**Background**

We make robotics kits and sell them through dealers to hobbyists, schools and university laboratories. Teachers ask us for a two-wheeled self-balancing robot on which control can be taught at a desk. Customers build it themselves with ordinary hand tools and a soldering iron, so it must go together without fitting or adjustment. It will be a middle-priced product, and we expect to sell 5,000 a year.

**Goals**

- Balance on hard floors and thin carpet, and recover from a lean of 20 degrees.
- Reach 0.8 m/s unloaded, with a peak torque of 0.21 N m at each wheel.
- Report wheel travel in steps of 0.2 mm or finer.
- Carry a small single-board computer of up to 50 g and feed it 5 V.
- Survive falling over, forwards or backwards, many times a lesson. Users must be able to remove the guard that protects it.
- Let users change batteries without tools and bolt on their own small brackets.

**Constraints**

- Size: at most 125 mm wide, 180 mm high and 105 mm deep, with the guard in its normal position.
- Mass: at most 400 g with batteries, without the added computer.
- Floor clearance: at least 8 mm when upright.
- Supply: AA cells (IEC R6), 7.2 V nominal with rechargeables.
- The computer has a 40-pin header at 2.54 mm pitch and two usable mounting holes 49 mm apart.
- One switch must cut the drives, even with USB or the computer's own supply connected.
- Allow ten times the standing load on a wheel for bumps.
- Use is indoors, in dry rooms with ordinary dust.

We assemble electronics in house and have a small machine shop, a laser cutter and printers. Outside suppliers provide castings, mouldings, pressings, springs, turned parts, sheet metal, gears and bare circuit boards.

**Design reasoning**

**What balancing asks of the drive**

I take 360 g for the robot with cells and 50 g for the computer. To catch a 20 degree lean, the wheels must accelerate the robot at g × tan 20°. That takes 0.41 × 9.81 × 0.364 = 1.5 N at the floor, or about 0.03 N m at each wheel if its radius is 40 mm. The peak torque in the brief is seven times that. The tyres slip first: each carries 2 N, so at a friction coefficient of 1 they let go at 0.08 N m. Full stall torque reaches the gears only when a wheel is jammed or held by hand, but the parts must survive it. A bump puts 20 N on one wheel.

**Where six cells and two motors can go**

At 7.2 V I need six cells, which weigh 159 g and dominate the layout. I choose 80 mm wheels.

The obvious drive puts a gearmotor on the axle at each side, with the cells above. A single column of six cells would then start above the motors, and the box would end about 32 mm higher than it needs to. With the same guard on top, the robot would stand near 195 mm, over the limit of 180. Packing the cells two deep shortens the box to about 49 mm, but the computer's socket alone is 50.8 mm long and has to sit above the motors. Much of the board would hang unsupported just where the computer is pushed on.

So the cells lie across the robot in one flat column that passes straight through the axle line, centred 19.5 mm above it. The motors move 16.5 mm behind the axle, and a gear pair at each side brings the drive back. The two motors lie end to end. Each is 29.1 mm long from front plate to rear shaft tip, so both fit in the 61.4 mm that the cells, contacts and walls already need. At each side I add 12.5 mm of gearbox, 2.8 mm of air and a 10 mm wheel, which makes 112 mm.

The battery box is the frame. The control board is screwed to its back, and the battery cover closes its front.

**The gear pair**

I buy a 10 × 12 mm gearmotor of 51.45:1, which gives 0.073 N m at stall and 650 rpm unloaded at 6 V. The torque target needs at least 2.88:1 after it, and the speed target allows at most 3.4:1. At module 0.5, any pair with 66 teeth fits the 16.5 mm centres. I take 49 and 17: 2.882:1 gives 0.21 N m and 225 rpm, or 0.94 m/s. A pair of 50 and 16 would also meet both targets, but 17 teeth is about the fewest that a 20 degree pressure angle allows without undercut.

The tooth force at stall is 210 N mm / 12.25 mm = 17 N. On the pinion's teeth that is about 17 / (3.3 × 0.5 × 0.3) = 34 MPa in bending, and some 47 once I count their thinning and a jam at 7.2 V, against acetal's 65. The pair runs dry, and its wear, acetal on acetal, is to be tested. The hardest place is the large gear's D-bore. The hub fills all the room between its bearings, but with a flat 0.5 mm deep, like the motor shaft's, the pressure on it would still be 57 MPa, spread evenly, and 68 with a wheel jammed at 7.2 V. The material bears about 65. So the wheel shaft's flat is 0.8 mm deep, which gives 210 / (½ × 1.33² × 5.9) = 40 MPa.

The wheel shaft is 3 mm stainless steel 303 in two ball bearings 8.5 mm apart. The wheel's middle overhangs the outer bearing by 9.9 mm, so a 20 N bump bends the shaft with 198 N mm. On the D-section's 1.53 mm³ that is 129 MPa, against a yield point of at least 190 for 303. A third bearing holds the tip of the motor's shaft, because the mesh pushes on it 6 mm out from the gearhead.

**A frame without a harness**

At 5,000 a year, injection moulds suit the frame, covers, gearbox cases, wheels and guard. I use ABS for all of them. The chassis is shaped for a mould without slides: deep walls have 0.6 degrees of draft, and slots where the halves shut on each other taper by 3 degrees.

Gearbox housings hook and snap onto the chassis, and their covers snap onto them. Mouldings scatter, and play here would upset balancing. Small crush ribs therefore stand 0.04 mm into the part they hold, and the gearbox catches slope by 15 degrees to draw tight.

Stamped, nickel-plated steel contacts push into the box and are held by barbs. Five of them join neighbouring cells. The two end contacts pass through the floor and are soldered straight into the board. The contact springs are beryllium copper. In steel they might run some 60 K warmer at 5 A, which can burn the fingers of someone changing cells. Beryllium copper has less than half the resistance, so the rise should stay under 30 K, which has to be measured. The board narrows to a 28 mm neck between the motor seats, and its face lies 0.3 mm under the motors. Four short tinned wires reach the motor terminals. On each motor's rear shaft sits a six-pole magnet disc, with 1.4 mm between it and the board for two Hall sensors. That gives 12 × 148.3 = 1,780 counts per wheel turn, or 0.14 mm of travel each.

A slide switch cuts the battery supply to the motor bridges. Ideal diodes stop USB and the computer's own supply from feeding them.

**Falling over**

The guard is four skids joined by four crossbars, all ABS, on M3 screws. A left and a right skid would need two moulds. Instead the hub is half as thick as the 5 mm arc, so one moulding, flipped, pairs with itself in the same plane. The robot tips about 86 degrees before a skid lands. The floor then lies some 40 mm behind the axle, which leaves about 20 mm beyond the socket for the computer. Index holes 25 degrees apart let users set each half at another angle.

**Building and servicing it**

The contacts go in first, then the board with four #2-56 screws and nuts. Each motor drops into its seat, and the housing tilts onto two hooks and snaps over the gearhead. The pinion is pressed onto the motor shaft. The large gear, the gearbox cover with its bearings and the wheel go onto the wheel shaft as one unit, which then snaps on. Cells, battery cover and guard follow.

To change a wheel, the user unsnaps the gearbox cover and pushes the shaft out. A motor also needs its two wires unsoldered.

**Check against the brief**

- Size: met, 112 × 163 × 93 mm with the guard closed.
- Mass: met, about 360 g.
- Speed: met by calculation, 0.94 m/s at 6 V.
- Peak torque: 0.21 N m at 6 V before losses in the outer gears. A fresh battery gives more and a sagging one may not, so this is to be tested. If it falls short, the pair of 50 and 16 adds 8%.
- 20 degree lean: the torque is ample; recovery, and balancing on hard floors and carpet, are to be tested with the controller.
- Travel steps: met, 0.14 mm, while a wheel keeps its direction. The outer gears have 0.12 mm of backlash, however, so that moulded gears never bind. It loses about 0.4 mm at the tyre on each reversal, and the gearhead's play adds to that. This misses 0.2 mm and stays open: either the sensing moves to the wheel, or the client agrees to except reversals, which I have still to ask.
- Floor clearance: met, 9.3 mm upright under the board. It falls to about 7 mm at a 20 degree lean.
- Computer: the socket and both holes fit. The 5 V supply gives 2 A, shared with the robot's electronics; to be tested under load.
- Battery change without tools: met, by a latch on the cover.
- Users' brackets: met, with 32 holes for #2 screws in the battery cover.
- Removable guard: met, with a screwdriver.
- Repeated falls: to be tested.
- Bumps: the shaft takes 20 N by calculation; the wheel, the gearbox and its snaps are to be tested.
- Supply: met, six AA cells in series give 7.2 V.
- Assembly with hand tools: pressing on the pinions and wheels is to be tested.
- Drive cut-off: provided in the circuit, to be tested.
- Cost: not costed.

Some weak spots remain. The wheel stays on its shaft by grip alone, and the bore's tolerance spreads that grip widely; I estimate 34 to 180 N to pull it off. ABS creeps, so the grip must be measured again on aged wheels before release; if it has faded too far, the shaft's end needs a screw or clip. At 7.2 V a jammed wheel brings 0.25 N m, which puts about 48 MPa on the flat of the large gear's bore, against the material's 65; this is to be tested. The two guard halves cannot both fold down to the tyres, since their hubs meet at 131 degrees in all. The gearboxes have covers but no seals, and their bearings are open. They are meant for indoor dust and no more; a long run on carpet must show whether they keep it out, or the bearings need shields.

design.py (build123d, millimetres) builds the pieces and their assembly, and ends with product, the parts list, where each made piece names the folder of its shop programs. Its other words: bodies: what moves as one, the first standing still; joins: how the copies of a body hold; joints: a tree, each at 0 in the pose drawn; after: joints that move first; holds_by: the pair that keeps a setting, or hand, or load; stops: copies that meet at the end of a range; couples: gears, screws, belts and cables; rolls: how it runs on the floor; cables: drawn only; order: each copy with the way it comes from, and how far; show: about six seconds of the product at work; comes_out: pulls right out; along: threaded on before the wire is fixed; yearly: how many are made in a year; spec: the ratings, loads, sizes and flows of such a product; drives: what moves each axis; balances: it walks, flies, swims or balances; unit: two parts of one bought reducer or screw; tolerances: datums, sizes and fits that matter, by piece. Part 1 of 2:

FILE: design.py
"""Two-wheeled balancing robot: a battery box on two geared wheels, with its control board and a bumper cage."""
import math

from build123d import *


LOW = (Align.CENTER, Align.CENTER, Align.MIN)
HIGH = (Align.CENTER, Align.CENTER, Align.MAX)
SIDES = (-1, 1)
DRAFT = 0.6  # the least, on the deep walls of the mouldings
LEAN = math.tan(math.radians(DRAFT))
SHUT_OFF = 3  # the taper of slots, clips and snap arms, where one half of a mould shuts on the other
SHUT_LEAN = math.tan(math.radians(SHUT_OFF))
LEAD_IN = 0.3
PLAY = 0.2  # behind stops, for the scatter of two mouldings
CRUSH, CRUSH_H, CRUSH_W = 0.04, 0.4, 1.2  # crush ribs: how far they stand into what they hold, and their section
CATCH_SLOPE = math.tan(math.radians(15))  # the gearbox's catches draw tight, and friction locks them
M3_CLEAR, M3_NUT_AF, M3_NUT_H = 3.2, 5.5, 2.4  # ISO 4032
M3_LENGTH, M3_PITCH, TIP_ROOM = 12, 0.5, 0.8  # ISO 7045 M3 x 12, and the room past its tip
NO2_D, NO2_CLEAR, NO2_NUT_AF, NO2_NUT_H, NO2_LENGTH = 2.18, 2.3, 4.76, 1.6, 4.76  # #2-56 x 3/16 in
NO2_PITCH, NO2_POCKET = 0.45, 4.9

# Wheel and tyre: z along the axle, from the tyre's middle
WHEEL_R, WHEEL_W, TRACK = 40, 10, 102
RIM_BORE_R, RIM_R, RIB_R, RIB_W = 33.3, 34.7, 38.2, 6.4
SPOKES, SPOKE_IN, SPOKE_OUT, SPOKE_ROOT_W, SPOKE_TIP_W = 6, -1, 3, 8.4, 5
SPOKE_SLOT_R, SPOKE_SLOT_W = (16, 30.5), (2.5, 2.1)
SPOKE_BLEND, SPOKE_EDGE_R = 1.5, 0.5
HUB_R, BOSS_D, BOSS_END = 7.4, 6.6, -6.8
SPIGOT_D = 4.9  # the boss runs on through the gearbox cover and stops on the bearing's inner ring
WHEEL_HOLE, WHEEL_HOLE_PAIR, WHEEL_HOLE_BOX = 3, 12.7, (9.5, 16.5)  # for #4-40 screws
TREAD_RIBS, TREAD_W, TREAD_DEPTH = 196, 6.6, 0.4
TYRE_GRIP = 0.75  # the tyre's bore is moulded 2 % under the rim
WHEEL_TURN = {-1: -5, 1: 32}

# Shafts, bearings and gears: z outward from the chassis wall, x toward the motor
SHAFT_D, SHAFT_FLAT, SHAFT_L, SHAFT_ROUND = 3, 2.2, 23, 2.7  # 3 mm D-shaft with a deeper flat than the motor's, whose round end stops the gear
GEAR_GRIP, WHEEL_GRIP = 0.09, 0.06  # of the slit hubs on their shafts; its grip alone keeps a wheel on
PINION_GRIP = 0.03  # light, as its ring of teeth is closed and it is pressed onto the seated motor
BORE_BAND, FLAT_BAND = 0.035, 0.02  # each way, on the bores of wheel and pinion and on the wheel shaft's flat
SLIT = 1
BEARING_D, BEARING_W, SEAT_BOSS_D, SEAT_HOLE = 7, 2, 9.4, 5.6  # open 683 bearing (ISO 15, 618/3) and its seat
SEAT_D = 6.97  # a light press, which leaves 9 MPa in the ABS boss
INNER_RING_D, OUTER_RING_BORE, BALL_CIRCLE, BALL_D = 4.3, 5.7, 5, 1.2
INNER_BEARING_Z, OUTER_BEARING_Z, PINION_BEARING_Z, END_FLOAT = 0.9, 9.4, 8.1, 0.1
MODULE, GEAR_TEETH, PINION_TEETH, PRESSURE_ANGLE, THINNED = 0.5, 49, 17, 20, 0.06
CENTRES = MODULE * (GEAR_TEETH + PINION_TEETH) / 2
GEAR_Z, GEAR_FACE, GEAR_WEB, GEAR_STEP_D, GEAR_STEP = 6, 3.3, 2, 4.9, 0.3  # widths
GEAR_RIM_D, GEAR_HUB_D, GEAR_SPOKE, GEAR_WINDOW_R = 20, 6.8, 3.2, (3.9, 9)
GEAR_ENDS = (INNER_BEARING_Z + BEARING_W + END_FLOAT - GEAR_Z, OUTER_BEARING_Z - END_FLOAT - GEAR_Z)  # the hub fills the room between the bearings
GEAR_SPOKE_ANGLES = (45, 135)  # each is a pair of spokes
GATE_PIP_AT, GATE_PIP_D = 6.5, 1.6  # a pip on each spoke takes a gate, clear of the bearings
PINION_FACE, PINION_HUB_D = 3.5, 5.4

# Gearbox housing and cover, in the same frame
CASE_R, NOSE_R, CASE_H, PLATE, CASE_WALL = 18.3, 12.5, 12.5, 1.4, 1.2
DOME_W, DOME_H, SHOULDER_R = 7, 1, 3
SEAM, CASE_EDGE_R = 0.3, 0.7  # the groove between housing and cover, and the round on the housing's edges
LIP_INSET, LIP_TOP, LIP_DRAFT = 1.3, 8, 1.2  # the housing's wall inside the cover
LIP_RIBS, NOSE_RIB = (90, 145), 45  # angles of its crush ribs, round the axle and round the motor
FOOT_X, FOOT_D = 10.8, 1.8  # two feet on the housing's back
SNAP_W, SNAP_GAP, SNAP_INSET, SNAP_T, SNAP_BARB, SNAP_LEDGE, SNAP_TOP, SNAP_ALONG = 4.8, 1, 1.4, 1, 0.7, 9.2, 11, 8.5
SNAP_WINDOW_W = 5.2
ROOT_R = 0.7  # where the housing's wall, boss and arms meet its plate: half the plate
HOOD_L, HOOD_WALL = 8.2, 1.4
CLIP_X, CLIP_Y, CLIP_T, CLIP_BARB, CLIP_NOSE = (12.2, 17.6), 8.35, 1.3, 0.8, 3
HOOK_Y, HOOK_T, HOOK_OUT, HOOK_Z, HOOK_TIP, HOOK_SLOT_L = 8.7, 1.6, 3.1, (-8.2, -4.2), -9.6, 7

# Micro metal gearmotor: z along its shaft from the front plate
MOTOR_W, MOTOR_H, GEARHEAD_L, CAN_L, CAP_L, TAIL_L = 12, 10, 9, 13.7, 1.2, 1  # N20 size, 10 x 12 mm
MOTOR_SHAFT_L, MOTOR_BOSS_H, REAR_SHAFT_D, REAR_SHAFT_L, MOTOR_RATIO = 9, 0.7, 1, 4.2, 51.45
MOTOR_FLAT, MOTOR_FLAT_Z = 2.5, 1.2  # the shaft's size across its flat, and where the flat ends and the pinion's hub stops
TAB_APART, TAB_W, TAB_T, TAB_L = 6, 2, 0.3, 2.2
IDLER_AT, HEAD_PLATE, MID_PLATE_Z = (2.2, -3.2), 0.8, -5.6
HEAD_POST_AT, HEAD_POST_D, MOTOR_BOSS_R, TAIL_R = (3.6, 4.5), 2.2, 2, 2.4
IDLER_GEARS = ((2.3, -2.2, -1.4, 20), (1.2, -4.4, -2.2, 10), (2.4, -7.4, -6.6, 20))  # radius, from, to, teeth
MAGNET_BORE, ARMATURE_D, ARMATURE_L, ARMATURE_AT, POLES = 8.2, 7.7, 8, 3.2, 3
STAKE_Y, STAKE_AT, STAKE_L = 2.2, 5.5, 4.5
CAN_END = -GEARHEAD_L - CAN_L
ROTOR_END = CAN_END - CAP_L - TAIL_L - REAR_SHAFT_L
DISC_D, DISC_T = 7.7, 2

# Chassis: x along the axle, y up from it, z toward the board
BOX_W, BOX_H, BOX_MID, FACE_Z, RIM_Z, FLOOR_Z = 61.4, 93.6, 19.5, 9.6, -9.2, 6.6
BOX_X, BOX_TOP, BOX_BOTTOM = BOX_W / 2, BOX_MID + BOX_H / 2, BOX_MID - BOX_H / 2
WALL, BAY_W, BAY_H, LEDGE_Z = 1.5, 56.7, 90.6, -7.7  # inside
CELLS, CELL_PITCH, CELL_D, CELL_L, TROUGH_R = 6, 15, 14.3, 50.3, 7.4  # IEC R6 (AA)
CELL_Y = [BOX_MID + CELL_PITCH * (k - (CELLS - 1) / 2) for k in range(CELLS)]
DIVIDER_Y = [y + CELL_PITCH / 2 for y in CELL_Y[:-1]]
CRADLE_X, CRADLE_Z, RIB_T = (10, 18.9), 2.5, 1.2
POST_X, POST_W, POST_Z = (25.85, 27.15), 6.4, -6
WINDOW_L, WINDOW_W, END_WINDOW_W = 35.4, 4, 3  # the end windows keep a wall beside the nut pockets
FLOOR_HOLE_X, SCREW_X, SCREW_SPAN, NUT_FLOOR_Z = (5, 15), 15, 85, 8.4
SCREW_Y = [BOX_MID + s * SCREW_SPAN / 2 for s in SIDES]
CHANNEL_W, CHANNEL_DEPTH = 6.4, 1.7  # under the socket's pins
SOLDER_ROOM_D, PIN_WAY = 5.4, 6.8  # openings in the floor under solder joints
RAIL_X, RAIL_IN, RAIL_Z, RAIL_BOTTOM, RAIL_PITCH, RAIL_SLOTS = 40.5, 33.6, 5, 20.3, 7.5, 6
RAIL_Y = [SCREW_Y[1] - RAIL_PITCH * k for k in range(RAIL_SLOTS)]
NUT_POCKET_W, NUT_POCKET_T, NUT_POCKET_Z = 5.8, 2.8, -3.25  # for ISO 4032 M3 nuts
LUG_H, LUG_HOLE_X = 6.6, 35.6
EAR_X, EAR_Y, EAR_AF, EAR_FLOOR = 24.7, 70, 8.8, 2
LATCH_BOX_W, LATCH_BOX_TOP, CATCH_Z, CATCH_H = 14.4, 74.6, -3.4, 1.3
TAB_X, TAB_SLOT_W, TAB_SLOT_DEPTH, TAB_SLOT_R = (-22.5, 0, 22.5), 6, 2.5, 1.2  # the slots as they leave the floor
SEAT_WALL_Y, SEAT_WALL_IN, SEAT_WALL_TOP, SEAT_LEDGE_Y, SEAT_WALL_BACK = (6.1, 8.1), 20, 18, 4.8, 0.2
CLIP_CATCH = BOX_X - SEAT_WALL_IN - 0.1
WHEEL_Z = TRACK / 2 - BOX_X
SPIGOT_END = OUTER_BEARING_Z + BEARING_W - WHEEL_Z

# Battery cover, in the chassis frame
LID_W, LID_H, LID_CROWN, LID_FACET, LID_PLAY = 59, 91, 3.8, 10.7, 0.15
LID_R = ((LID_W / 2) ** 2 + LID_CROWN ** 2) / (2 * LID_CROWN)
LID_GRID, LID_GRID_PITCH, LID_SPOT_D, LID_RIB_X, LID_RIB_Z, LID_PAD_Z = (4, 8), 7.5, 5, 15, -4.8, -9.6
LATCH_W, LATCH_T, LATCH_ROOT_Y, LATCH_BEND, LATCH_BEND_R, LATCH_TIP_Y, LATCH_TAB_W = 10.4, 1.5, 66.6, (69.4, 5), 2.1, 72.9, 5.4
LATCH_BLEND = 1.6
LID_TAB_W, LID_TAB_T, LID_TAB_OUT = 3.6, 1.3, 1.1

# Battery contacts: x along the plate, y toward the cover, z toward the cell
CONTACT_T, CONTACT_R, CONTACT_FOOT, CONTACT_X = 0.4, 6.5, 6.4, 28.2  # strip thickness
PAD_D, PAD_H, PAD_HOLE, COLLAR_H, CONTACT_SLIT_W = 4.6, 1.2, 1.2, 0.8, 1.5
BARB_X, BARB_Y, BARB_W, BARB_L, BARB_RISE = 5.1, -4, 1.2, 2.2, 21
PILOT_D, PILOT_Y = 1.5, 2.5  # a hole for the die's pilot pin
SOLDER_TAB_W, SOLDER_TAB_END = 3.2, -13.2
SPRING_D, SPRING_WIRE, SPRING_COILS, SPRING_FREE = 6, 0.7, 2.25, 6.1
SPRING_FITTED = 2 * (CONTACT_X - CONTACT_T) - PAD_H - CELL_L
TAB_WAY = (CONTACT_T + SPRING_FREE + 0.6, SPRING_D + 1)  # the opening in the chassis floor that passes a single contact with its spring free

# Control board, in the chassis frame
BOARD_T, BOARD_TOP, BOARD_BOTTOM, BOARD_X, BOARD_LOW_X, BOARD_STEP_Y = 1.6, 77.7, -30.7, 33.8, 30.5, 21
NECK_X, NOTCH_Y, USB_CORNER, SWITCH_CORNER = 14, 11.3, (-31, 67.5), (-21.8, -28.6)
PIN_PITCH, PIN_HOLE, EDGE_ROW_X, EDGE_ROW_Y, TOP_ROW_Y, BOTTOM_ROW_Y = 2.54, 1, 32.3, 42.7, 76.2, -29.3
PI_HOLES, PI_HOLE_Y, PI_HOLE_D = 49, 74.6, 2.75  # Raspberry Pi HAT
SOCKET_AT = (PI_HOLES / 2, 45.6)
BUZZER_AT, BUZZER_D, BUZZER_H, BUZZER_PINS, BUZZER_PORT = (-15, 26.7), 9, 4.5, 4, 225
LEAD_AT, LEAD_D = (5.5, 3.4), 0.5  # the motors' four tinned wires
BOARD_FACE_Z = FACE_Z + BOARD_T
TAB_SLOTS = [(PIN_HOLE / 2 - CONTACT_X - 0.04, y) for y in (CELL_Y[0], CELL_Y[-1])]
BOARD_HOLES = [(s * SCREW_X, y) for s in SIDES for y in (*SCREW_Y, *DIVIDER_Y[2:4])] + [(s * FLOOR_HOLE_X[0], DIVIDER_Y[0]) for s in SIDES]
# Expansion holes: first hole, step, count
PIN_ROWS = {
    "left high": ((-EDGE_ROW_X, EDGE_ROW_Y + 8 * PIN_PITCH), (0, -1), 8), "left low": ((-EDGE_ROW_X, EDGE_ROW_Y - PIN_PITCH), (0, -1), 8),
    "right high": ((EDGE_ROW_X, EDGE_ROW_Y + 10 * PIN_PITCH), (0, -1), 10), "right low": ((EDGE_ROW_X, EDGE_ROW_Y - PIN_PITCH), (0, -1), 8),
    "top left": ((-8 * PIN_PITCH, TOP_ROW_Y), (1, 0), 8), "top right": ((PIN_PITCH, TOP_ROW_Y), (1, 0), 8),
    "bottom left": ((-8 * PIN_PITCH, BOTTOM_ROW_Y), (1, 0), 8), "bottom right": ((PIN_PITCH, BOTTOM_ROW_Y), (1, 0), 11),
    "programming odd": ((-PIN_PITCH, 25.9), (1, 0), 3), "programming even": ((-PIN_PITCH, 25.9 + PIN_PITCH), (1, 0), 3),
    "power high": ((-17, -15.9), (1, 0), 3), "power low": ((-17, -15.9 - PIN_PITCH), (1, 0), 3),
    "rails high": ((-2 * PIN_PITCH, 71.3), (1, 0), 3), "rails low": ((-PIN_PITCH, 71.3 - PIN_PITCH), (1, 0), 2),
    "regulator": ((-15, 57.5), (0, -1), 2), "battery": ((-15.3, 42.8), (0, -1), 2), "shifter": ((9, -15.8), (1, 0), 4),
    "computer": ((17.8, 28), (0, -1), 2), "3.3 V": ((EDGE_ROW_X - PIN_PITCH, EDGE_ROW_Y + 10 * PIN_PITCH), (1, 0), 1),
}

# Female headers: 2 x 20 for the add-on computer, 2 x 7 surface-mounted for a display
SOCKET_PINS, SOCKET_W, SOCKET_H, SOCKET_MOUTH, SOCKET_FLOOR, SOCKET_TAIL = 20, 5, 8.5, 0.9, 2, 3
DISPLAY_AT, DISPLAY_PINS, DISPLAY_H, DISPLAY_REACH = (0, 57.3), 7, 5, 3.6
LEG_W, LEG_T = 0.6, 0.25

# Cage skid: x forward and y up from its pivot. The arc's middle line is two tangent circles.
SKID_T, SKID_HALF_W, SKID_HUB_R, SKID_EDGE_R = 5, 5, 11.5, 0.8
ARC_Y, LOW_ARC_X, LOW_ARC_R, TOP_ARC_R = 42, -4.5, 46.2, 21.2
TOP_ARC_X = LOW_ARC_X + LOW_ARC_R - TOP_ARC_R
CROSS_RIB_ANGLE, MID_BAR_ANGLE, TOP_BAR_ANGLE, TIP_ANGLE, PAD_ANGLE = -47.5, -7.7, 72, 97, 4.5
SLOT_ANGLE = CROSS_RIB_ANGLE + 2.8  # where the lower slot ends
FLARES = {-SKID_HALF_W: -32, SKID_HALF_W: -16}  # the angles at which the inner and the outer edge begin to spread toward the hub
GROOVE_AT, GROOVE_DEPTH = (2.5, 3.5), 1.5
ROOT_LANES = ((0.125, 0.3), (0.41, 0.59), (0.7, 0.875))  # the three pockets, as shares of the root's width
STEP_AT, STEP_ANGLE, STEP_RIB, ROOT_EDGE = 12.3, 18, 1.3, ((10.8, 8.4), (15.4, -6.6))
INDEX_STEP, INDEX_HOLES, INDEX_FIRST, INDEX_NECK = 25, 6, (40, 210), 1.7
# One half swings down to the tyres, and up to the other half. The hubs' steps meet when the two are 131 degrees down in all:
# the lowest even setting is 65, with the index screws in the rail slots under the pivots
CAGE_SWING = (-84.5, 23)

# Cage crossbar
BAR_L, BAR_W, BAR_T, BAR_WEB, BAR_FLANGE = 2 * RAIL_X, 7.6, 4.5, 2, 1.1
BAR_END_T, BAR_END_L, BAR_RAMP, BAR_NUT_X = 6.4, 7.5, 3, 36.7
BAR_BRIDGE_L, BAR_CREST_W, BAR_CORNER, BAR_WINDOW_W = 1.9, 4.4, 0.6, 3.6
BAR_SLOTS, BAR_PITCH, BAR_SLOT_L, TOP_BAR_TILT = 4, 15, 8.2, 15


def drafted(sketch, z0, z1, draft=DRAFT):
    """The sketch drawn from z0 to z1, up or down, its walls leaning in by the draft."""
    prisms = [Solid.extrude_taper(f if f.normal_at().Z > 0 else -f, (0, 0, abs(z1 - z0)), draft) for f in sketch.faces()]
    return [(p if z1 > z0 else p.mirror(Plane.XY)).moved(Location((0, 0, z0))) for p in prisms]


def patch(x0, x1, y0, y1):
    """A rectangle between two x and two y."""
    return Face.make_rect(abs(x1 - x0), abs(y1 - y0), Plane(origin=((x0 + x1) / 2, (y0 + y1) / 2, 0)))


def block(x0, x1, y0, y1, z0, z1):
    return Solid.make_box(abs(x1 - x0), abs(y1 - y0), abs(z1 - z0), Plane(origin=(min(x0, x1), min(y0, y1), min(z0, z1))))


def polar(r, angle, centre=(0, 0)):
    return centre[0] + r * math.cos(math.radians(angle)), centre[1] + r * math.sin(math.radians(angle))


def notch(width, reach, length):
    """A round-ended screw slot on the x axis, from x = 0 to length. Its sides and ends open toward z = reach, so that its blade can shut off on them."""
    r, way = width / 2, math.copysign(1, reach)
    with BuildPart(mode=Mode.PRIVATE) as slot:
        with BuildSketch(Plane.YZ):
            with BuildLine():
                y, z = polar(r, -SHUT_OFF)
                mouth = y + abs(reach - way * z) * SHUT_LEAN
                ThreePointArc((y, way * z), (0, -way * r), (-y, way * z))
                Polyline((-y, way * z), (-mouth, reach), (mouth, reach), (y, way * z))
            make_face()
        extrude(amount=2 * length, both=True)
        with BuildSketch(Plane.XZ):
            levels = (-way * width, reach + way)
            Polygon(*[(-way * z * SHUT_LEAN, z) for z in levels], *[(length + way * z * SHUT_LEAN, z) for z in levels[::-1]], align=None)
        extrude(amount=width, both=True, mode=Mode.INTERSECT)
    return slot.part


def d_section(d, flat):
    """The section of a 3 mm D-shaft of that size across its flat, grown or shrunk to diameter d, flat toward +y."""
    with BuildSketch(mode=Mode.PRIVATE) as section:
        Circle(d / 2)
        add(patch(-d, d, flat - SHAFT_D + d / 2, d), mode=Mode.SUBTRACT)
    return section.sketch


def d_bore(z0, z1, grip, flat=SHAFT_FLAT):
    """The press bore for a 3 mm D-shaft. Its lead-in at z0 leaves a land for the shaft's shoulder."""
    with BuildPart(mode=Mode.PRIVATE) as bore:
        extrude(d_section(SHAFT_D - grip, flat).moved(Location((0, 0, z0))), z1 - z0, dir=(0, 0, 1))
        add(drafted(d_section(SHAFT_D - grip + LEAD_IN, flat), z0, z0 + 4 * LEAD_IN / 3, 25))
    return bore.part


def crush_rib(z0, z1, lean=0.0):
    """A pointed rib along z, whose crest stands by CRUSH past x = 0, leans back by lean, and falls away in a lead-in at z1."""
    knee = z1 - math.copysign(2 * LEAD_IN, z1 - z0)
    with BuildPart(mode=Mode.PRIVATE) as rib:
        for z, back in ((z0, 0), (knee, 0), (z1, CRUSH_H * 0.75)):
            with BuildSketch(Plane((CRUSH - back - lean * abs(z - z0), 0, z))):
                Polygon((0, 0), (-CRUSH_H, CRUSH_W / 2), (-CRUSH_H, -CRUSH_W / 2), align=None)
        loft(ruled=True)
    return rib.part


# ---------------------------------------------------------------- chassis

def rail_notches():
    """The screw slots in the outer walls of rails and lugs, open toward the cover."""
    reach, deep = -RAIL_Z - 0.1, WALL + 0.15
    in_rail, in_lug = notch(M3_CLEAR, reach, deep + 0.1), notch(M3_CLEAR, reach, (LUG_H - NUT_POCKET_T) / 2 + 0.3)
    slots = [in_rail.moved(Location((s * (RAIL_X - deep), y, 0), (0, 0, 90 - 90 * s))) for s in SIDES for y in RAIL_Y]
    lug_y = BOX_BOTTOM + LUG_H / 2
    return slots + [in_lug.moved(Location((s * LUG_HOLE_X, lug_y + w * (NUT_POCKET_T / 2 - 0.2), 0), (0, 0, 90 * w))) for s in SIDES for w in SIDES]


def tab_slots():
    """The three slots in the bottom wall, which taper toward the cover's tabs."""
    mouth = Plane.XY.offset(FACE_Z)
    with BuildPart(mode=Mode.PRIVATE) as slot:
        with BuildSketch(mouth):
            RectangleRounded(TAB_SLOT_W, 2 * TAB_SLOT_DEPTH, TAB_SLOT_R)
        extrude(amount=LEDGE_Z - 0.1 - FACE_Z)
        draft(slot.faces().filter_by(Axis.Z, reverse=True), mouth, -SHUT_OFF)
    return [slot.part.moved(Location((x, BOX_BOTTOM, 0))) for x in TAB_X]


def floor_holes():
    """The grid of #2 screw holes between the cells; the row beside the motors has none."""
    return [(s * x, y) for s in SIDES for x in FLOOR_HOLE_X for y in (*SCREW_Y, DIVIDER_Y[0], *DIVIDER_Y[2:])]


def make_chassis():
    with BuildPart() as chassis:
        # Box, with the gussets under the rails and the two bottom lugs
        with BuildSketch(mode=Mode.PRIVATE) as plan:
            add(patch(-BOX_X, BOX_X, BOX_BOTTOM, BOX_TOP))
            add(patch(-RAIL_X, RAIL_X, RAIL_BOTTOM, RAIL_BOTTOM + WALL))
        add(drafted(plan.sketch, -RAIL_Z, RIM_Z))
        with BuildSketch(mode=Mode.PRIVATE) as lugged:
            add(plan.sketch)
            add(patch(-RAIL_X, RAIL_X, BOX_BOTTOM, BOX_BOTTOM + LUG_H))
        add(drafted(lugged.sketch, -RAIL_Z, FACE_Z))
        with BuildSketch(Plane.XZ):
            for s in SIDES:
                for z, tip in ((FACE_Z, RAIL_Z), (RIM_Z, -RAIL_Z)):
                    Polygon((s * BOX_X, z), (s * RAIL_X, tip), (s * RAIL_X, z), align=None)
        extrude(amount=BOX_H, both=True, mode=Mode.SUBTRACT)

        # Side rails on three webs, with M3 nut pockets
        with BuildSketch(mode=Mode.PRIVATE) as rails:
            for s in SIDES:
                add(patch(s * RAIL_IN, s * RAIL_X, RAIL_BOTTOM, BOX_TOP))
                for y in (RAIL_BOTTOM, (RAIL_BOTTOM + BOX_TOP - WALL) / 2, BOX_TOP - WALL):
                    add(patch(s * (BOX_X - 1), s * RAIL_X, y, y + WALL))
        add(drafted(rails.sketch, -RAIL_Z, RAIL_Z))
        pocket_x = RAIL_X - WALL + (RAIL_Z - NUT_POCKET_Z) * LEAN
        with BuildSketch(mode=Mode.PRIVATE) as pockets:
            with Locations([(s * (pocket_x - NUT_POCKET_T / 2), y) for s in SIDES for y in RAIL_Y]):
                Rectangle(NUT_POCKET_T, NUT_POCKET_W)
        add(drafted(pockets.sketch, RAIL_Z, NUT_POCKET_Z), mode=Mode.SUBTRACT)
        with BuildSketch(mode=Mode.PRIVATE) as lug_pockets:
            with Locations([(s * LUG_HOLE_X, BOX_BOTTOM + LUG_H / 2) for s in SIDES]):
                Rectangle(NUT_POCKET_W + 0.1, NUT_POCKET_T)
        add(drafted(lug_pockets.sketch, FACE_Z, NUT_POCKET_Z), mode=Mode.SUBTRACT)
        tip_room = notch(M3_CLEAR + 0.2, RAIL_Z + 0.1, RAIL_X - RAIL_IN - NUT_POCKET_T)
        add([tip_room.moved(Location((s * (RAIL_IN - 0.1), y, 0), (0, 0, 90 - 90 * s))) for s in SIDES for y in RAIL_Y], mode=Mode.SUBTRACT)
        add(rail_notches(), mode=Mode.SUBTRACT)

        # Top ears with hexagonal nut pockets, and the box that the latch snaps into
        with BuildSketch(mode=Mode.PRIVATE) as top:
            for s in SIDES:
                with Locations((s * EAR_X, EAR_Y)):
                    RegularPolygon(EAR_AF / 2, 6, major_radius=False, rotation=90)
                add(patch(s * EAR_X - EAR_AF / 2, s * EAR_X + EAR_AF / 2, BOX_TOP - 1, EAR_Y))
                add(patch(s * (LATCH_BOX_W / 2 - WALL), s * LATCH_BOX_W / 2, BOX_TOP - 1, LATCH_BOX_TOP))
            add(patch(-LATCH_BOX_W / 2, LATCH_BOX_W / 2, LATCH_BOX_TOP - WALL, LATCH_BOX_TOP))
            add(patch(-BOX_X, BOX_X, BOX_MID, BOX_TOP - 1), mode=Mode.SUBTRACT)
        add(drafted(top.sketch, -RAIL_Z, RAIL_Z))
        catch_y = LATCH_BOX_TOP - WALL - CATCH_H
        add([block(s * (LATCH_TAB_W / 2 + 0.4), s * (LATCH_BOX_W / 2 - 1), catch_y, LATCH_BOX_TOP - 1, -RAIL_Z, CATCH_Z) for s in SIDES])
        with BuildSketch(mode=Mode.PRIVATE) as ear_pockets:
            with Locations([(s * EAR_X, EAR_Y) for s in SIDES]):
                RegularPolygon(NUT_POCKET_W / 2, 6, major_radius=False, rotation=90)
        add(drafted(ear_pockets.sketch, -RAIL_Z, RAIL_Z - EAR_FLOOR), mode=Mode.SUBTRACT)
        with Locations([(s * EAR_X, EAR_Y, RAIL_Z) for s in SIDES]):
            Hole(M3_CLEAR / 2, EAR_FLOOR + 1)

        # Cell bay and the rebate for the cover
        with BuildSketch(mode=Mode.PRIVATE) as rebate:
            with Locations((0, BOX_MID)):
                RectangleRounded(LID_W + 2 * LID_PLAY, LID_H + 2 * LID_PLAY, 1)
            add(patch(-LATCH_BOX_W / 2, LATCH_BOX_W / 2, BOX_TOP - 2, BOX_TOP + 1))
        add(drafted(rebate.sketch, RIM_Z, LEDGE_Z), mode=Mode.SUBTRACT)
        add(drafted(patch(-BAY_W / 2, BAY_W / 2, BOX_MID - BAY_H / 2, BOX_MID + BAY_H / 2), LEDGE_Z, FLOOR_Z), mode=Mode.SUBTRACT)

        # Cradles, dividers and the six troughs
        wall_x = BAY_W / 2 + 0.5
        with BuildSketch(mode=Mode.PRIVATE) as cradles:
            with Locations([(s * x, BOX_MID) for s in SIDES for x in CRADLE_X]):
                Rectangle(RIB_T, BAY_H + 0.6)
        add(drafted(cradles.sketch, FLOOR_Z, CRADLE_Z))
        with Locations([Location((0, y, 0), (0, 90, 0)) for y in CELL_Y]):
            Cylinder(TROUGH_R, 2 * POST_X[0] - 0.2, mode=Mode.SUBTRACT)
        with BuildSketch(mode=Mode.PRIVATE) as dividers:
            for s in SIDES:
                for y in DIVIDER_Y:
                    add(patch(s * CRADLE_X[1], s * wall_x, y - RIB_T / 2, y + RIB_T / 2))
        add(drafted(dividers.sketch, FLOOR_Z, CRADLE_Z + 0.4))

        # T-shaped posts, behind which the contacts slide down the end walls
        with BuildSketch(mode=Mode.PRIVATE) as posts:
            for s in SIDES:
                for y in DIVIDER_Y[(s + 1) // 2::2]:
                    add(patch(s * POST_X[0], s * POST_X[1], y - POST_W / 2, y + POST_W / 2))
                    add(patch(s * POST_X[0], s * wall_x, y - WALL / 2, y + WALL / 2))
                for w in SIDES:
                    add(patch(s * POST_X[0], s * POST_X[1], BOX_MID + w * (CELLS * CELL_PITCH - POST_W) / 2, BOX_MID + w * (BAY_H / 2 + 0.5)))
        add(drafted(posts.sketch, FLOOR_Z, POST_Z))

        # Openings in the floor: windows, screw holes over nut pockets, room for solder joints, ways in for the single contacts
        with BuildSketch(Plane.XY.offset(FACE_Z)):
            for rows, width in ((CELL_Y[1:-1], WINDOW_W), ((CELL_Y[0], CELL_Y[-1]), END_WINDOW_W)):
                with Locations([(0, y) for y in rows]):
                    SlotOverall(WINDOW_L, width)
            with Locations(floor_holes()):
                Circle(NO2_CLEAR / 2)
            with Locations([(s * FLOOR_HOLE_X[0], DIVIDER_Y[1]) for s in SIDES]):
                Circle(SOLDER_ROOM_D / 2)
            for y in CELL_Y[3:]:
                add(patch(SOCKET_AT[0] - CHANNEL_W / 2 - 0.1, POST_X[0] + 0.4, y - PIN_WAY / 2, y + PIN_WAY / 2))
            for y in (CELL_Y[0], CELL_Y[-1]):
                add(patch(-CONTACT_X, -POST_X[1], y - CONTACT_R - 0.15, y + CONTACT_R + 0.15))
                add(patch(-CONTACT_X, TAB_WAY[0] - CONTACT_X, y - TAB_WAY[1] / 2, y + TAB_WAY[1] / 2))
        extrude(amount=FLOOR_Z - FACE_Z - 0.6, mode=Mode.SUBTRACT)
        with BuildSketch(Plane.XY.offset(FLOOR_Z - 1)):
            with Locations(floor_holes()):
                RegularPolygon(NO2_POCKET / 2, 6, major_radius=False)
        extrude(amount=NUT_FLOOR_Z - FLOOR_Z + 1, mode=Mode.SUBTRACT)
        channel = patch(SOCKET_AT[0] - CHANNEL_W / 2, SOCKET_AT[0] + CHANNEL_W / 2, BOX_MID, BOX_TOP + 1)
        add(drafted(channel, FACE_Z, FACE_Z - CHANNEL_DEPTH, 2), mode=Mode.SUBTRACT)
        add(tab_slots(), mode=Mode.SUBTRACT)

        # Motor seats: two walls with crush ribs at the gearhead's plates, two ledges, and stops behind its corners
        seat_end, seat_z = BOX_X - SEAT_WALL_BACK, CENTRES - MOTOR_H / 2
        for s in SIDES:
            for w in SIDES:
                add(drafted(patch(s * SEAT_WALL_IN, s * seat_end, w * SEAT_WALL_Y[0], w * SEAT_WALL_Y[1]), FACE_Z, SEAT_WALL_TOP))
                add(block(s * (SEAT_WALL_IN + 0.1), s * (seat_end - 0.1), w * SEAT_LEDGE_Y, w * (SEAT_WALL_Y[0] + 1), FACE_Z, seat_z))
                add(block(s * (SEAT_WALL_IN + 0.1), s * (BOX_X - GEARHEAD_L - PLAY), w * SEAT_LEDGE_Y, w * (SEAT_WALL_Y[0] + 1), seat_z, seat_z + 1))
                with Locations([Location((s * (BOX_X + z + HEAD_PLATE / 2), w * MOTOR_W / 2, 0), -90 * w) for z in (MID_PLATE_Z, -GEARHEAD_L)]):
                    add(crush_rib(seat_z, CENTRES))

        # Hooks, whose sloped tips wedge the gearbox housings against the wall
        with BuildSketch(mode=Mode.PRIVATE) as stems:
            with Locations([(s * (BOX_X + (HOOK_OUT - 0.5) / 2), w * HOOK_Y) for s in SIDES for w in SIDES]):
                Rectangle(HOOK_OUT + 0.5, HOOK_T)
        with BuildSketch(mode=Mode.PRIVATE) as tips:
            add(stems.sketch)
            Rectangle(BOX_W + PLATE, BOX_H, mode=Mode.SUBTRACT)
        add(drafted(stems.sketch, -RAIL_Z, HOOK_Z[0]) + drafted(stems.sketch, -RAIL_Z, HOOK_Z[1]) + drafted(tips.sketch, -RAIL_Z, HOOK_TIP))
        throat = BOX_X + PLATE - CRUSH
        with BuildSketch(Plane.XZ):
            for s in SIDES:
                Polygon((s * BOX_X, HOOK_Z[0]), (s * throat, HOOK_Z[0]), (s * (throat + (HOOK_Z[0] - HOOK_TIP) * CATCH_SLOPE), HOOK_TIP), (s * BOX_X, HOOK_TIP), align=None)
        extrude(amount=HOOK_Y + HOOK_T, both=True, mode=Mode.SUBTRACT)
    return chassis.part


def lid_crown(inset):
    """The room under the cover's skin, or under a surface so far inside it: a cylinder across the width and two end facets."""
    slope, reach = LID_CROWN / LID_FACET, LID_H / 2 + 1
    edge = RIM_Z + slope + inset * math.hypot(1, slope)
    with BuildPart(mode=Mode.PRIVATE) as crown:
        with BuildSketch(Plane.YZ):
            Polygon((BOX_MID - reach, edge), (BOX_MID, edge - reach * slope), (BOX_MID + reach, edge), (BOX_MID + reach, 0), (BOX_MID - reach, 0), align=None)
        extrude(amount=LID_W, both=True)
        with Locations(Location((0, BOX_MID, RIM_Z - LID_CROWN + LID_R), (90, 0, 0))):
            Cylinder(LID_R - inset, 2 * LID_H, mode=Mode.INTERSECT)
    return crown.part


def make_battery_cover():
    with BuildPart() as cover:
        with BuildSketch(mode=Mode.PRIVATE) as plan:
            with Locations((0, BOX_MID)):
                RectangleRounded(LID_W, LID_H, 1.2)
        add(drafted(plan.sketch, LEDGE_Z, RIM_Z - LID_CROWN - 1, 2))
        add(lid_crown(0), mode=Mode.INTERSECT)
        inside = patch(WALL - LID_W / 2, LID_W / 2 - WALL, BOX_MID + WALL - LID_H / 2, BOX_MID - WALL + LID_H / 2)
        add(lid_crown(WALL) & drafted(inside, LEDGE_Z, RIM_Z - LID_CROWN, 2)[0], mode=Mode.SUBTRACT)

        # Ribs that cradle the cells, and the pad with the nut pockets
        with BuildPart() as ribs:
            with BuildSketch(mode=Mode.PRIVATE) as across:
                with Locations([(0, y) for y in DIVIDER_Y]):
                    Rectangle(LID_W - 2, RIB_T)
            with BuildSketch(mode=Mode.PRIVATE) as along:
                with Locations([(s * LID_RIB_X, BOX_MID) for s in SIDES]):
                    Rectangle(RIB_T, LID_H - 2)
            add(drafted(across.sketch, RIM_Z - LID_CROWN, LID_RIB_Z) + drafted(along.sketch, RIM_Z - LID_CROWN, LID_RIB_Z))
            add(block(-LID_RIB_X, LID_RIB_X, DIVIDER_Y[0], DIVIDER_Y[-1], RIM_Z - LID_CROWN, LID_PAD_Z))
            with BuildSketch(Plane.XZ):
                Polygon((-LID_W / 2 + 2, LEDGE_Z), (-LID_RIB_X - 1, LID_RIB_Z), (LID_RIB_X + 1, LID_RIB_Z), (LID_W / 2 - 2, LEDGE_Z),
                        (LID_W / 2, LEDGE_Z), (LID_W / 2, 0), (-LID_W / 2, 0), (-LID_W / 2, LEDGE_Z), align=None)
            extrude(amount=LID_H, both=True, mode=Mode.SUBTRACT)
            with Locations([Location((0, y, 0), (0, 90, 0)) for y in CELL_Y]):
                Cylinder(TROUGH_R, LID_W, mode=Mode.SUBTRACT)
            add([block(-LID_W, LID_W, y, y + w * CELL_PITCH, LEDGE_Z, 0) for y, w in ((CELL_Y[0] - 2, -1), (CELL_Y[-1] + 2, 1))], mode=Mode.SUBTRACT)
            add(lid_crown(WALL / 2), mode=Mode.INTERSECT)

        # Grid of #2 screw holes, spot-faced outside, over hexagonal pockets
        with Locations((0, BOX_MID)):
            grid = [p.position for p in GridLocations(LID_GRID_PITCH, LID_GRID_PITCH, *LID_GRID).locations]
        spots = [(p.X, p.Y, RIM_Z - LID_CROWN + (abs(p.X) + LID_SPOT_D / 2) ** 2 / (2 * LID_R) + 0.1) for p in grid]
        with Locations(spots):
            Cylinder(LID_SPOT_D / 2, 2, align=HIGH, mode=Mode.SUBTRACT)
            Cylinder(NO2_CLEAR / 2, 4, align=LOW, mode=Mode.SUBTRACT)
        with BuildSketch(*[Plane((x, y, z + WALL)) for x, y, z in spots]):
            RegularPolygon(NO2_POCKET / 2, 6, major_radius=False)
        extrude(amount=3, mode=Mode.SUBTRACT)

        # Three tabs at the bottom
        edge, half = BOX_MID - LID_H / 2, LID_TAB_W / 2
        for x in TAB_X:
            add(block(x - half, x + half, edge - LID_TAB_OUT, edge + 1.8, LEDGE_Z, LEDGE_Z + LID_TAB_T))
            add(block(x - half, x + half, edge + 1, edge + 1.8, LEDGE_Z - 0.9, LEDGE_Z))

        # Hairpin latch, blended into the top edge: its shoulders catch in the chassis, and about 4 N on its tab frees them
        root_x, root_y = LATCH_W / 2 + LATCH_BLEND - 0.1, BOX_MID + LID_H / 2 + LATCH_BLEND - 0.1
        with BuildSketch(Plane.XY.offset(RIM_Z)):
            add(patch(-root_x, root_x, BOX_MID + LID_H / 2 - 1, root_y))
            with Locations([(s * root_x, root_y) for s in SIDES]):
                Circle(LATCH_BLEND, mode=Mode.SUBTRACT)
        extrude(amount=LEDGE_Z - RIM_Z)
        y, z = LATCH_BEND
        inner = LATCH_BEND_R - LATCH_T
        with BuildPart() as hairpin:
            with BuildSketch(Plane.YZ):
                with BuildLine():
                    Polyline((y - LATCH_BEND_R, z), (LATCH_ROOT_Y, LEDGE_Z), (BOX_MID + LID_H / 2 - 1, LEDGE_Z), (BOX_MID + LID_H / 2 - 1, RIM_Z),
                             (LATCH_ROOT_Y + LATCH_T - 0.1, RIM_Z), (y - inner, z))
                    ThreePointArc((y - inner, z), (y, z + inner), (y + inner, z))
                    Polyline((y + inner, z), (LATCH_TIP_Y - LATCH_T, CATCH_Z + 0.1), (LATCH_TIP_Y, CATCH_Z + 0.1), (y + LATCH_BEND_R, z))
                    ThreePointArc((y + LATCH_BEND_R, z), (y, z + LATCH_BEND_R), (y - LATCH_BEND_R, z))
                make_face()
            extrude(amount=LATCH_W, both=True)
            add(drafted(patch(-LATCH_W / 2, LATCH_W / 2, BOX_TOP - 5, LATCH_BOX_TOP + 5), RIM_Z, FACE_Z), mode=Mode.INTERSECT)
        with BuildPart() as finger_tab:
            with BuildSketch(Plane.YZ):
                Polygon((LATCH_TIP_Y - LATCH_T, CATCH_Z + 0.1), (LATCH_TIP_Y - LATCH_T + 0.1, RIM_Z), (LATCH_BOX_TOP, RIM_Z), (LATCH_BOX_TOP, RIM_Z + LATCH_T),
                        (LATCH_TIP_Y + (CATCH_Z + 0.1 - RIM_Z - LATCH_T) * SHUT_LEAN, RIM_Z + LATCH_T), (LATCH_TIP_Y, CATCH_Z + 0.1), align=None)
            extrude(amount=LATCH_W, both=True)
            add(drafted(patch(-LATCH_TAB_W / 2, LATCH_TAB_W / 2, BOX_TOP, LATCH_BOX_TOP + 5), CATCH_Z + 0.1, RIM_Z), mode=Mode.INTERSECT)
    return cover.part


# ---------------------------------------------------------------- battery contacts

def contact_outline(double):
    """Corners of the blank as (x, y, radius)."""
    if double:
        x, slit = CELL_PITCH / 2 + CONTACT_R, CONTACT_SLIT_W / 2
        return [(-x, -CONTACT_FOOT, 0.4), (-slit, -CONTACT_FOOT, 0.4), (-slit, -CRADLE_Z - 0.4, 0.3), (slit, -CRADLE_Z - 0.4, 0.3), (slit, -CONTACT_FOOT, 0.4),
                (x, -CONTACT_FOOT, 0.4), (x, CONTACT_R, CONTACT_R), (-x, CONTACT_R, CONTACT_R)]
    x, tab = CONTACT_R, SOLDER_TAB_W / 2
    return [(-x, -CONTACT_FOOT, 0.4), (-tab, -CONTACT_FOOT, 1), (-tab, SOLDER_TAB_END, tab - 0.1), (tab, SOLDER_TAB_END, tab - 0.1), (tab, -CONTACT_FOOT, 1),
            (x, -CONTACT_FOOT, 0.4), (x, CONTACT_R, CONTACT_R - 0.1), (-x, CONTACT_R, CONTACT_R - 0.1)]


def contact_plate(pad_x, collar_x):
    """A contact with an embossed pad, a collar for a spring, or both; two lanced barbs point against its way in."""
    double = None not in (pad_x, collar_x)
    corners = contact_outline(double)
    barb_x, way = BARB_X + double * CELL_PITCH / 2, 1 if double else -1
    with BuildPart() as plate:
        with BuildSketch() as blank:
            Polygon(*[c[:2] for c in corners], align=None)
            for x, y, r in corners:
                fillet(blank.vertices().sort_by_distance((x, y, 0))[0], r)
            with Locations((0, PILOT_Y if double else SOLDER_TAB_END + SOLDER_TAB_W / 2)):
                Circle(PILOT_D / 2, mode=Mode.SUBTRACT)
            with Locations([(s * barb_x, BARB_Y) for s in SIDES]):
                Rectangle(BARB_W, BARB_L, mode=Mode.SUBTRACT)
        extrude(amount=CONTACT_T)
        with Locations([Location((s * barb_x, BARB_Y - way * BARB_L / 2, CONTACT_T / 2), (way * BARB_RISE, 0, 0)) for s in SIDES]):
            with Locations((0, way * (BARB_L - 0.1) / 2, 0)):
                Box(BARB_W, BARB_L + 0.1, CONTACT_T)
        if pad_x is not None:
            with Locations((pad_x, 0, CONTACT_T)):
                Cone(PAD_D / 2 + PAD_H, PAD_D / 2, PAD_H, align=LOW)
            with Locations((pad_x, 0, 0)):
                Cone(PAD_D / 2 + PAD_H, PAD_D / 2, PAD_H, align=LOW, mode=Mode.SUBTRACT)
                Hole(PAD_HOLE / 2, 3)
        if collar_x is not None:
            with Locations((collar_x, 0, 0)):
                Cylinder(SPRING_D / 2 - SPRING_WIRE, CONTACT_T + COLLAR_H, align=LOW)
                Hole(SPRING_D / 2 - SPRING_WIRE - CONTACT_T / 2, 3)
    return plate.part


def make_right_contact():
    return contact_plate(CELL_PITCH / 2, -CELL_PITCH / 2)


def make_left_contact():
    return contact_plate(-CELL_PITCH / 2, CELL_PITCH / 2)


def make_plus_contact():
    return contact_plate(0, None)


def make_minus_contact():
    return contact_plate(None, 0)


def make_contact_spring():
    with BuildPart() as spring:
        Cylinder(SPRING_D / 2, SPRING_FITTED, align=LOW)
        Cylinder(SPRING_D / 2 - SPRING_WIRE, SPRING_FITTED, align=LOW, mode=Mode.SUBTRACT)
    return spring.part


def make_cell():
    with BuildPart() as cell:
        Cylinder(CELL_D / 2, CELL_L - 1.2, align=LOW)
        chamfer(cell.edges().filter_by(GeomType.CIRCLE), 0.4)
        Cylinder(2.55, CELL_L, align=LOW)
    return cell.part


# ---------------------------------------------------------------- control board

def board_outline():
    right = [(BOARD_LOW_X, BOARD_BOTTOM), (BOARD_LOW_X, -NOTCH_Y), (NECK_X, -NOTCH_Y), (NECK_X, NOTCH_Y), (BOARD_LOW_X, NOTCH_Y),
             (BOARD_LOW_X, BOARD_STEP_Y), (BOARD_X, BOARD_STEP_Y)]
    with BuildSketch(mode=Mode.PRIVATE) as outline:
        Polygon(*right, (BOARD_X, BOARD_TOP), (USB_CORNER[0], BOARD_TOP), (-BOARD_X, USB_CORNER[1]), *[(-x, y) for x, y in right[:0:-1]],
                (-BOARD_LOW_X, SWITCH_CORNER[1]), SWITCH_CORNER, (SWITCH_CORNER[0], BOARD_BOTTOM), align=None)
        fillet(outline.vertices(), 1)
    return outline.sketch


def pin_row(name):
    (x, y), (dx, dy), count = PIN_ROWS[name]
    return [(x + k * dx * PIN_PITCH, y + k * dy * PIN_PITCH) for k in range(count)]


def make_control_board():
    with BuildPart() as board:
        with BuildSketch():
            add(board_outline())
            with Locations(BOARD_HOLES):
                Circle(NO2_CLEAR / 2, mode=Mode.SUBTRACT)
            with Locations([(s * PI_HOLES / 2, PI_HOLE_Y) for s in SIDES]):
                Circle(PI_HOLE_D / 2, mode=Mode.SUBTRACT)
            with Locations([p for name in PIN_ROWS for p in pin_row(name)]):
                Circle(PIN_HOLE / 2, mode=Mode.SUBTRACT)
            with Locations(SOCKET_AT):
                with GridLocations(PIN_PITCH, PIN_PITCH, 2, SOCKET_PINS):
                    Circle(PIN_HOLE / 2, mode=Mode.SUBTRACT)
            with Locations([(BUZZER_AT[0] + s * BUZZER_PINS / 2, BUZZER_AT[1]) for s in SIDES], [(s * LEAD_AT[0], w * LEAD_AT[1]) for s in SIDES for w in SIDES]):
                Circle(PIN_HOLE / 2, mode=Mode.SUBTRACT)
            with Locations(TAB_SLOTS):
                SlotOverall(SOLDER_TAB_W + PIN_HOLE, PIN_HOLE, rotation=90, mode=Mode.SUBTRACT)
        extrude(amount=BOARD_T)
    return board.part


def socket_places(pins):
    """The contacts of a two-row socket that lies along y; the rows face away from each other."""
    return [Location((s * PIN_PITCH / 2, (k - (pins - 1) / 2) * PIN_PITCH, 0), 90 - 90 * s) for k in range(pins) for s in SIDES]


def make_socket_contact():
    with BuildPart() as contact:
        with Locations((0, 0, SOCKET_FLOOR)):
            Box(LEG_T, LEG_W, SOCKET_FLOOR + SOCKET_TAIL, align=HIGH)
    return contact.part

def make_socket_strip():
    with BuildPart() as strip:
        Box(SOCKET_W, SOCKET_PINS * PIN_PITCH, SOCKET_H, align=LOW)
        with Locations(socket_places(SOCKET_PINS)):
            add(make_socket_contact(), mode=Mode.SUBTRACT)
            with Locations((0, 0, SOCKET_H)):
                Box(SOCKET_MOUTH, SOCKET_MOUTH, SOCKET_H - SOCKET_FLOOR, align=HIGH, mode=Mode.SUBTRACT)
        chamfer([e for wire in strip.faces().sort_by(Axis.Z)[-1].inner_wires() for e in wire.edges()], 1.5 * LEAD_IN)
    return strip.part


def make_display_socket_contact():
    with BuildPart() as contact:
        Box(LEG_T, LEG_W, SOCKET_FLOOR, align=LOW)
        add(block(0, DISPLAY_REACH - PIN_PITCH / 2, -LEG_W / 2, LEG_W / 2, 0, LEG_T))
    return contact.part


def make_display_socket_strip():
    with BuildPart() as strip:
        with Locations((0, 0, LEG_T)):
            Box(SOCKET_W, DISPLAY_PINS * PIN_PITCH, DISPLAY_H - LEG_T, align=LOW)
        with Locations(socket_places(DISPLAY_PINS)):
            add(make_display_socket_contact(), mode=Mode.SUBTRACT)
            with Locations((0, 0, DISPLAY_H)):
                CounterSinkHole(PIN_HOLE / 2, PIN_HOLE / 2 + LEAD_IN, DISPLAY_H - SOCKET_FLOOR, 90)
    return strip.part


def make_buzzer():
    with BuildPart() as buzzer:
        with BuildSketch():
            Circle(BUZZER_D / 2)
            with Locations(Location(polar(BUZZER_D / 2 - 0.5, BUZZER_PORT), BUZZER_PORT - 180)):
                Rectangle(3, 4)
        extrude(amount=BUZZER_H)
        with Locations(Location((*polar(BUZZER_D / 2, BUZZER_PORT), BUZZER_H - 1.5), (0, 0, BUZZER_PORT - 180))):
            Box(4, 2.6, 1, mode=Mode.SUBTRACT)  # sound port
        with GridLocations(BUZZER_PINS, 0, 2, 1):
            Cylinder(0.3, 3.2, align=HIGH)
    return buzzer.part


# ---------------------------------------------------------------- gearbox

FLANK = math.degrees(math.acos((CASE_R - NOSE_R) / CENTRES))  # where the straight flanks leave the two rounds


def pear(inset):
    """The gearbox's outline, so far inside."""
    big, small, nose = CASE_R - inset, NOSE_R - inset, (CENTRES, 0)
    with BuildSketch(mode=Mode.PRIVATE) as outline:
        with BuildLine():
            ThreePointArc(polar(big, FLANK), (-big, 0), polar(big, -FLANK))
            Line(polar(big, -FLANK), polar(small, -FLANK, nose))
            ThreePointArc(polar(small, -FLANK, nose), polar(small, 0, nose), polar(small, FLANK, nose))
            Line(polar(small, FLANK, nose), polar(big, FLANK))
        make_face()
    return outline.sketch


def snap_places():
    """The three cover snaps: on the outline, x pointing outward."""
    return [Location((-CASE_R, 0, 0), 180)] + [Location(polar(SNAP_ALONG, s * (FLANK - 90), polar(CASE_R, s * FLANK)), s * FLANK) for s in SIDES]


def lip_rib_places():
    """The crush ribs that centre the cover: on its inner wall, x pointing outward."""
    rounds = [(CASE_R, angle, (0, 0)) for angle in LIP_RIBS] + [(NOSE_R, NOSE_RIB, (CENTRES, 0))]
    return [Location(polar(r - CASE_WALL, s * angle, centre), s * angle) for r, angle, centre in rounds for s in SIDES]


def make_gearbox_housing():
    with BuildPart() as housing:
        add(drafted(pear(0), 0, PLATE))
        chamfer(housing.edges().group_by(Axis.Z)[-1], SEAM)
        fillet(housing.edges().group_by(Axis.Z)[0], CASE_EDGE_R)
        with BuildPart():
            add(drafted(pear(LIP_INSET), PLATE, LIP_TOP, LIP_DRAFT))
            with BuildPart(mode=Mode.SUBTRACT) as room:
                add(drafted(pear(LIP_INSET + CASE_WALL), LIP_TOP, PLATE, LIP_DRAFT))
                fillet(room.edges().group_by(Axis.Z)[0], ROOT_R)
        with Locations(lip_rib_places()):
            add(crush_rib(PLATE, LIP_TOP, LEAN))

        # Seat of the inner bearing
        with Locations((0, 0, PLATE)):
            Cone(SEAT_BOSS_D / 2 + 0.1, SEAT_BOSS_D / 2, INNER_BEARING_Z + BEARING_W - PLATE - 0.1, align=LOW)
        fillet(housing.edges().filter_by(GeomType.CIRCLE).filter_by(lambda e: abs(e.radius - SEAT_BOSS_D / 2 - 0.1) < 0.001), ROOT_R)
        with Locations((0, 0, INNER_BEARING_Z)):
            Cylinder(SEAT_D / 2, BEARING_W, align=LOW, mode=Mode.SUBTRACT)
            Hole(SEAT_HOLE / 2, 2)
        chamfer(housing.edges().filter_by(GeomType.CIRCLE).filter_by(lambda e: abs(e.radius - SEAT_D / 2) < 0.001).sort_by(Axis.Z)[-1], LEAD_IN)

        # Three tapered snap arms, free of the wall and notched out of the flange; their sloped catches draw the cover down
        half, back, catch = SNAP_W / 2, SNAP_INSET + SNAP_T, SNAP_LEDGE - CRUSH
        with BuildPart(mode=Mode.PRIVATE) as arm:
            with BuildSketch(Plane.XZ) as section:
                root = (-back - 0.15, PLATE)
                Polygon(root, (-back - 1.1, PLATE), (-back - 1.1, 0), (-SNAP_INSET - 0.1, 0), (-SNAP_INSET, catch), (SNAP_BARB - SNAP_INSET, catch + SNAP_BARB * CATCH_SLOPE),
                        (SNAP_BARB - SNAP_INSET - 0.02, catch + 0.5), (-SNAP_INSET - 0.25, SNAP_TOP), (-back, SNAP_TOP), align=None)
                fillet(section.vertices().sort_by_distance((*root, 0))[0], ROOT_R)
            extrude(amount=SNAP_W, both=True)
            add(drafted(patch(-5, 2, -half, half), 0, CASE_H, SHUT_OFF), mode=Mode.INTERSECT)
        with Locations(snap_places()):
            add(drafted(patch(-back - 1 - ROOT_R, 2, -half - SNAP_GAP - 0.1, half + SNAP_GAP + 0.1), LIP_TOP, PLATE), mode=Mode.SUBTRACT)
            add(block(-back - 0.1, 2, -half - SNAP_GAP, half + SNAP_GAP, 0, PLATE), mode=Mode.SUBTRACT)
            add(arm.part)

        # Hood over the gearhead, stepping out over the chassis walls; its crush ribs press the motor onto its seat
        top, side = CENTRES + (MOTOR_H + PLAY) / 2, (MOTOR_W + PLAY) / 2
        with BuildSketch(mode=Mode.PRIVATE) as hood:
            add(patch(SEAT_WALL_TOP + 0.2, top + HOOD_WALL, -side - HOOD_WALL + 0.3, side + HOOD_WALL - 0.3))
            add(patch(SEAT_WALL_TOP + 0.2, top - 0.6, -SEAT_WALL_Y[1] - 0.4, SEAT_WALL_Y[1] + 0.4))
            add(patch(CENTRES, top, -side, side), mode=Mode.SUBTRACT)
            fillet(hood.vertices().group_by(Axis.X)[-1], CASE_EDGE_R)
        add(drafted(hood.sketch, 0, -HOOD_L))
        for s in SIDES:
            with Locations(Location((CENTRES + MOTOR_H / 2, s * MOTOR_W / 4), 180), Location((CENTRES + MOTOR_H / 3, s * MOTOR_W / 2), -90 * s)):
                add(crush_rib(0, MID_PLATE_Z - 1))

        # Two tapered clip arms, whose sloped catches behind the chassis walls draw two feet onto the walls' ends
        with Locations([(FOOT_X, s * sum(SEAT_WALL_Y) / 2) for s in SIDES]):
            Cylinder(FOOT_D / 2, SEAT_WALL_BACK + CRUSH, align=HIGH)
        y = CLIP_Y - CLIP_CATCH * LEAN
        with BuildPart(mode=Mode.PRIVATE) as clip:
            with BuildSketch(Plane.YZ) as section:
                root = (CLIP_Y + CLIP_T, 0)
                Polygon((CLIP_Y, PLATE), (CLIP_Y, 0), (y, -CLIP_CATCH), (y - CLIP_BARB, -CLIP_CATCH - CLIP_BARB * CATCH_SLOPE), (y - CLIP_BARB + 0.02, -CLIP_CATCH - 0.7),
                        (y + 0.2, -CLIP_CATCH - CLIP_NOSE), (y + CLIP_T - 0.1, -CLIP_CATCH - CLIP_NOSE), root, (CLIP_Y + 2 * CLIP_T, 0), align=None)
                fillet(section.vertices().sort_by_distance((*root, 0))[0], ROOT_R)
            extrude(amount=CASE_R, both=True)
            add(drafted(patch(*CLIP_X, 0, CASE_R), 0, -CLIP_CATCH - CLIP_NOSE, SHUT_OFF), mode=Mode.INTERSECT)
        add([clip.part, clip.part.mirror(Plane.XZ)])

        # Window for the motor's shaft, and slots whose ends and crush ribs bear on the chassis hooks
        with BuildSketch():
            add(patch(*CLIP_X, -CLIP_Y, CLIP_Y))
            add(patch(CLIP_X[0], top - 0.7, 1 - side, side - 1))
            for s in SIDES:
                add(patch(HOOK_Z[0], HOOK_Z[0] + HOOK_SLOT_L, s * (HOOK_Y - HOOK_T / 2 - 0.1), s * (HOOK_Y + HOOK_T / 2 + 0.1)))
        extrude(amount=PLATE, mode=Mode.SUBTRACT)
        with Locations([Location((-RAIL_Z, s * (HOOK_Y - HOOK_T / 2)), 90 * s) for s in SIDES]):
            add(crush_rib(PLATE, 0))
    return housing.part


def cover_dome(inset):
    """The cover's outer shape, or the room so far inside it."""
    shoulder = CASE_H - DOME_H - inset * 0.9
    with BuildPart(mode=Mode.PRIVATE) as dome:
        add(drafted(pear(inset), PLATE, shoulder))
        add(drafted(pear(inset + (shoulder - PLATE) * LEAN), shoulder, shoulder + DOME_H * (1 - inset / DOME_W), math.degrees(math.atan2(DOME_W, DOME_H))))
        fillet(dome.edges().filter_by_position(Axis.Z, shoulder - 0.01, shoulder + 0.01), SHOULDER_R - inset)
    return dome.part


def snap_window():
    return block(-SNAP_INSET - SNAP_T - 1.3, 1, -SNAP_WINDOW_W / 2, SNAP_WINDOW_W / 2, SNAP_LEDGE, CASE_H)


def make_gearbox_cover():
    with BuildPart() as cover:
        add(cover_dome(0))
        add(cover_dome(CASE_WALL), mode=Mode.SUBTRACT)
        # Seats of the axle's outer bearing, and of the one on the tip of the motor's shaft
        for x, z in ((0, OUTER_BEARING_Z + 0.1), (CENTRES, PINION_BEARING_Z + 0.1)):
            with Locations((x, 0, z)):
                Cone(SEAT_BOSS_D / 2, SEAT_BOSS_D / 2 + 0.1, CASE_H - z - 0.6, align=LOW)
                Cylinder(SEAT_D / 2, BEARING_W - 0.1, align=LOW, mode=Mode.SUBTRACT)
                Cone(SEAT_D / 2 + LEAD_IN, SEAT_D / 2, LEAD_IN, align=LOW, mode=Mode.SUBTRACT)
                Hole(SEAT_HOLE / 2, CASE_H)
        # Snap windows over a ledge, each with a notch for a blade
        with Locations(snap_places()):
            add(snap_window(), mode=Mode.SUBTRACT)
            add(block(-0.6, 1, -0.7, 0.7, SNAP_LEDGE - 2.2, CASE_H), mode=Mode.SUBTRACT)
    return cover.part


def gear_outline(teeth):
    """Involute teeth, the first on +x; each flank is the arc through three points of its involute."""
    pitch = MODULE * teeth / 2
    base, tip, root = pitch * math.cos(math.radians(PRESSURE_ANGLE)), pitch + MODULE, pitch - 1.25 * MODULE
    involute = lambda r: math.tan(math.acos(base / r)) - math.acos(base / r)
    half = lambda r: math.degrees((math.pi * MODULE / 2 - THINNED) / (2 * pitch) + involute(pitch) - involute(max(r, base)))
    start = max(base, root)
    radii = (start, (start + tip) / 2, tip)
    with BuildSketch(mode=Mode.PRIVATE) as outline:
        with BuildLine():
            for k in range(teeth):
                at = 360 * k / teeth
                for s in SIDES:
                    ThreePointArc(*[polar(r, at + s * half(r)) for r in radii])
                    if start > root:
                        Line(polar(root, at + s * half(root)), polar(start, at + s * half(start)))
                Line(polar(tip, at - half(tip)), polar(tip, at + half(tip)))
                Line(polar(root, at + half(root)), polar(root, at + 360 / teeth - half(root)))
        make_face()
    return outline.sketch


def gate_pips():
    return [polar(s * GATE_PIP_AT, angle) for s in SIDES for angle in GEAR_SPOKE_ANGLES]
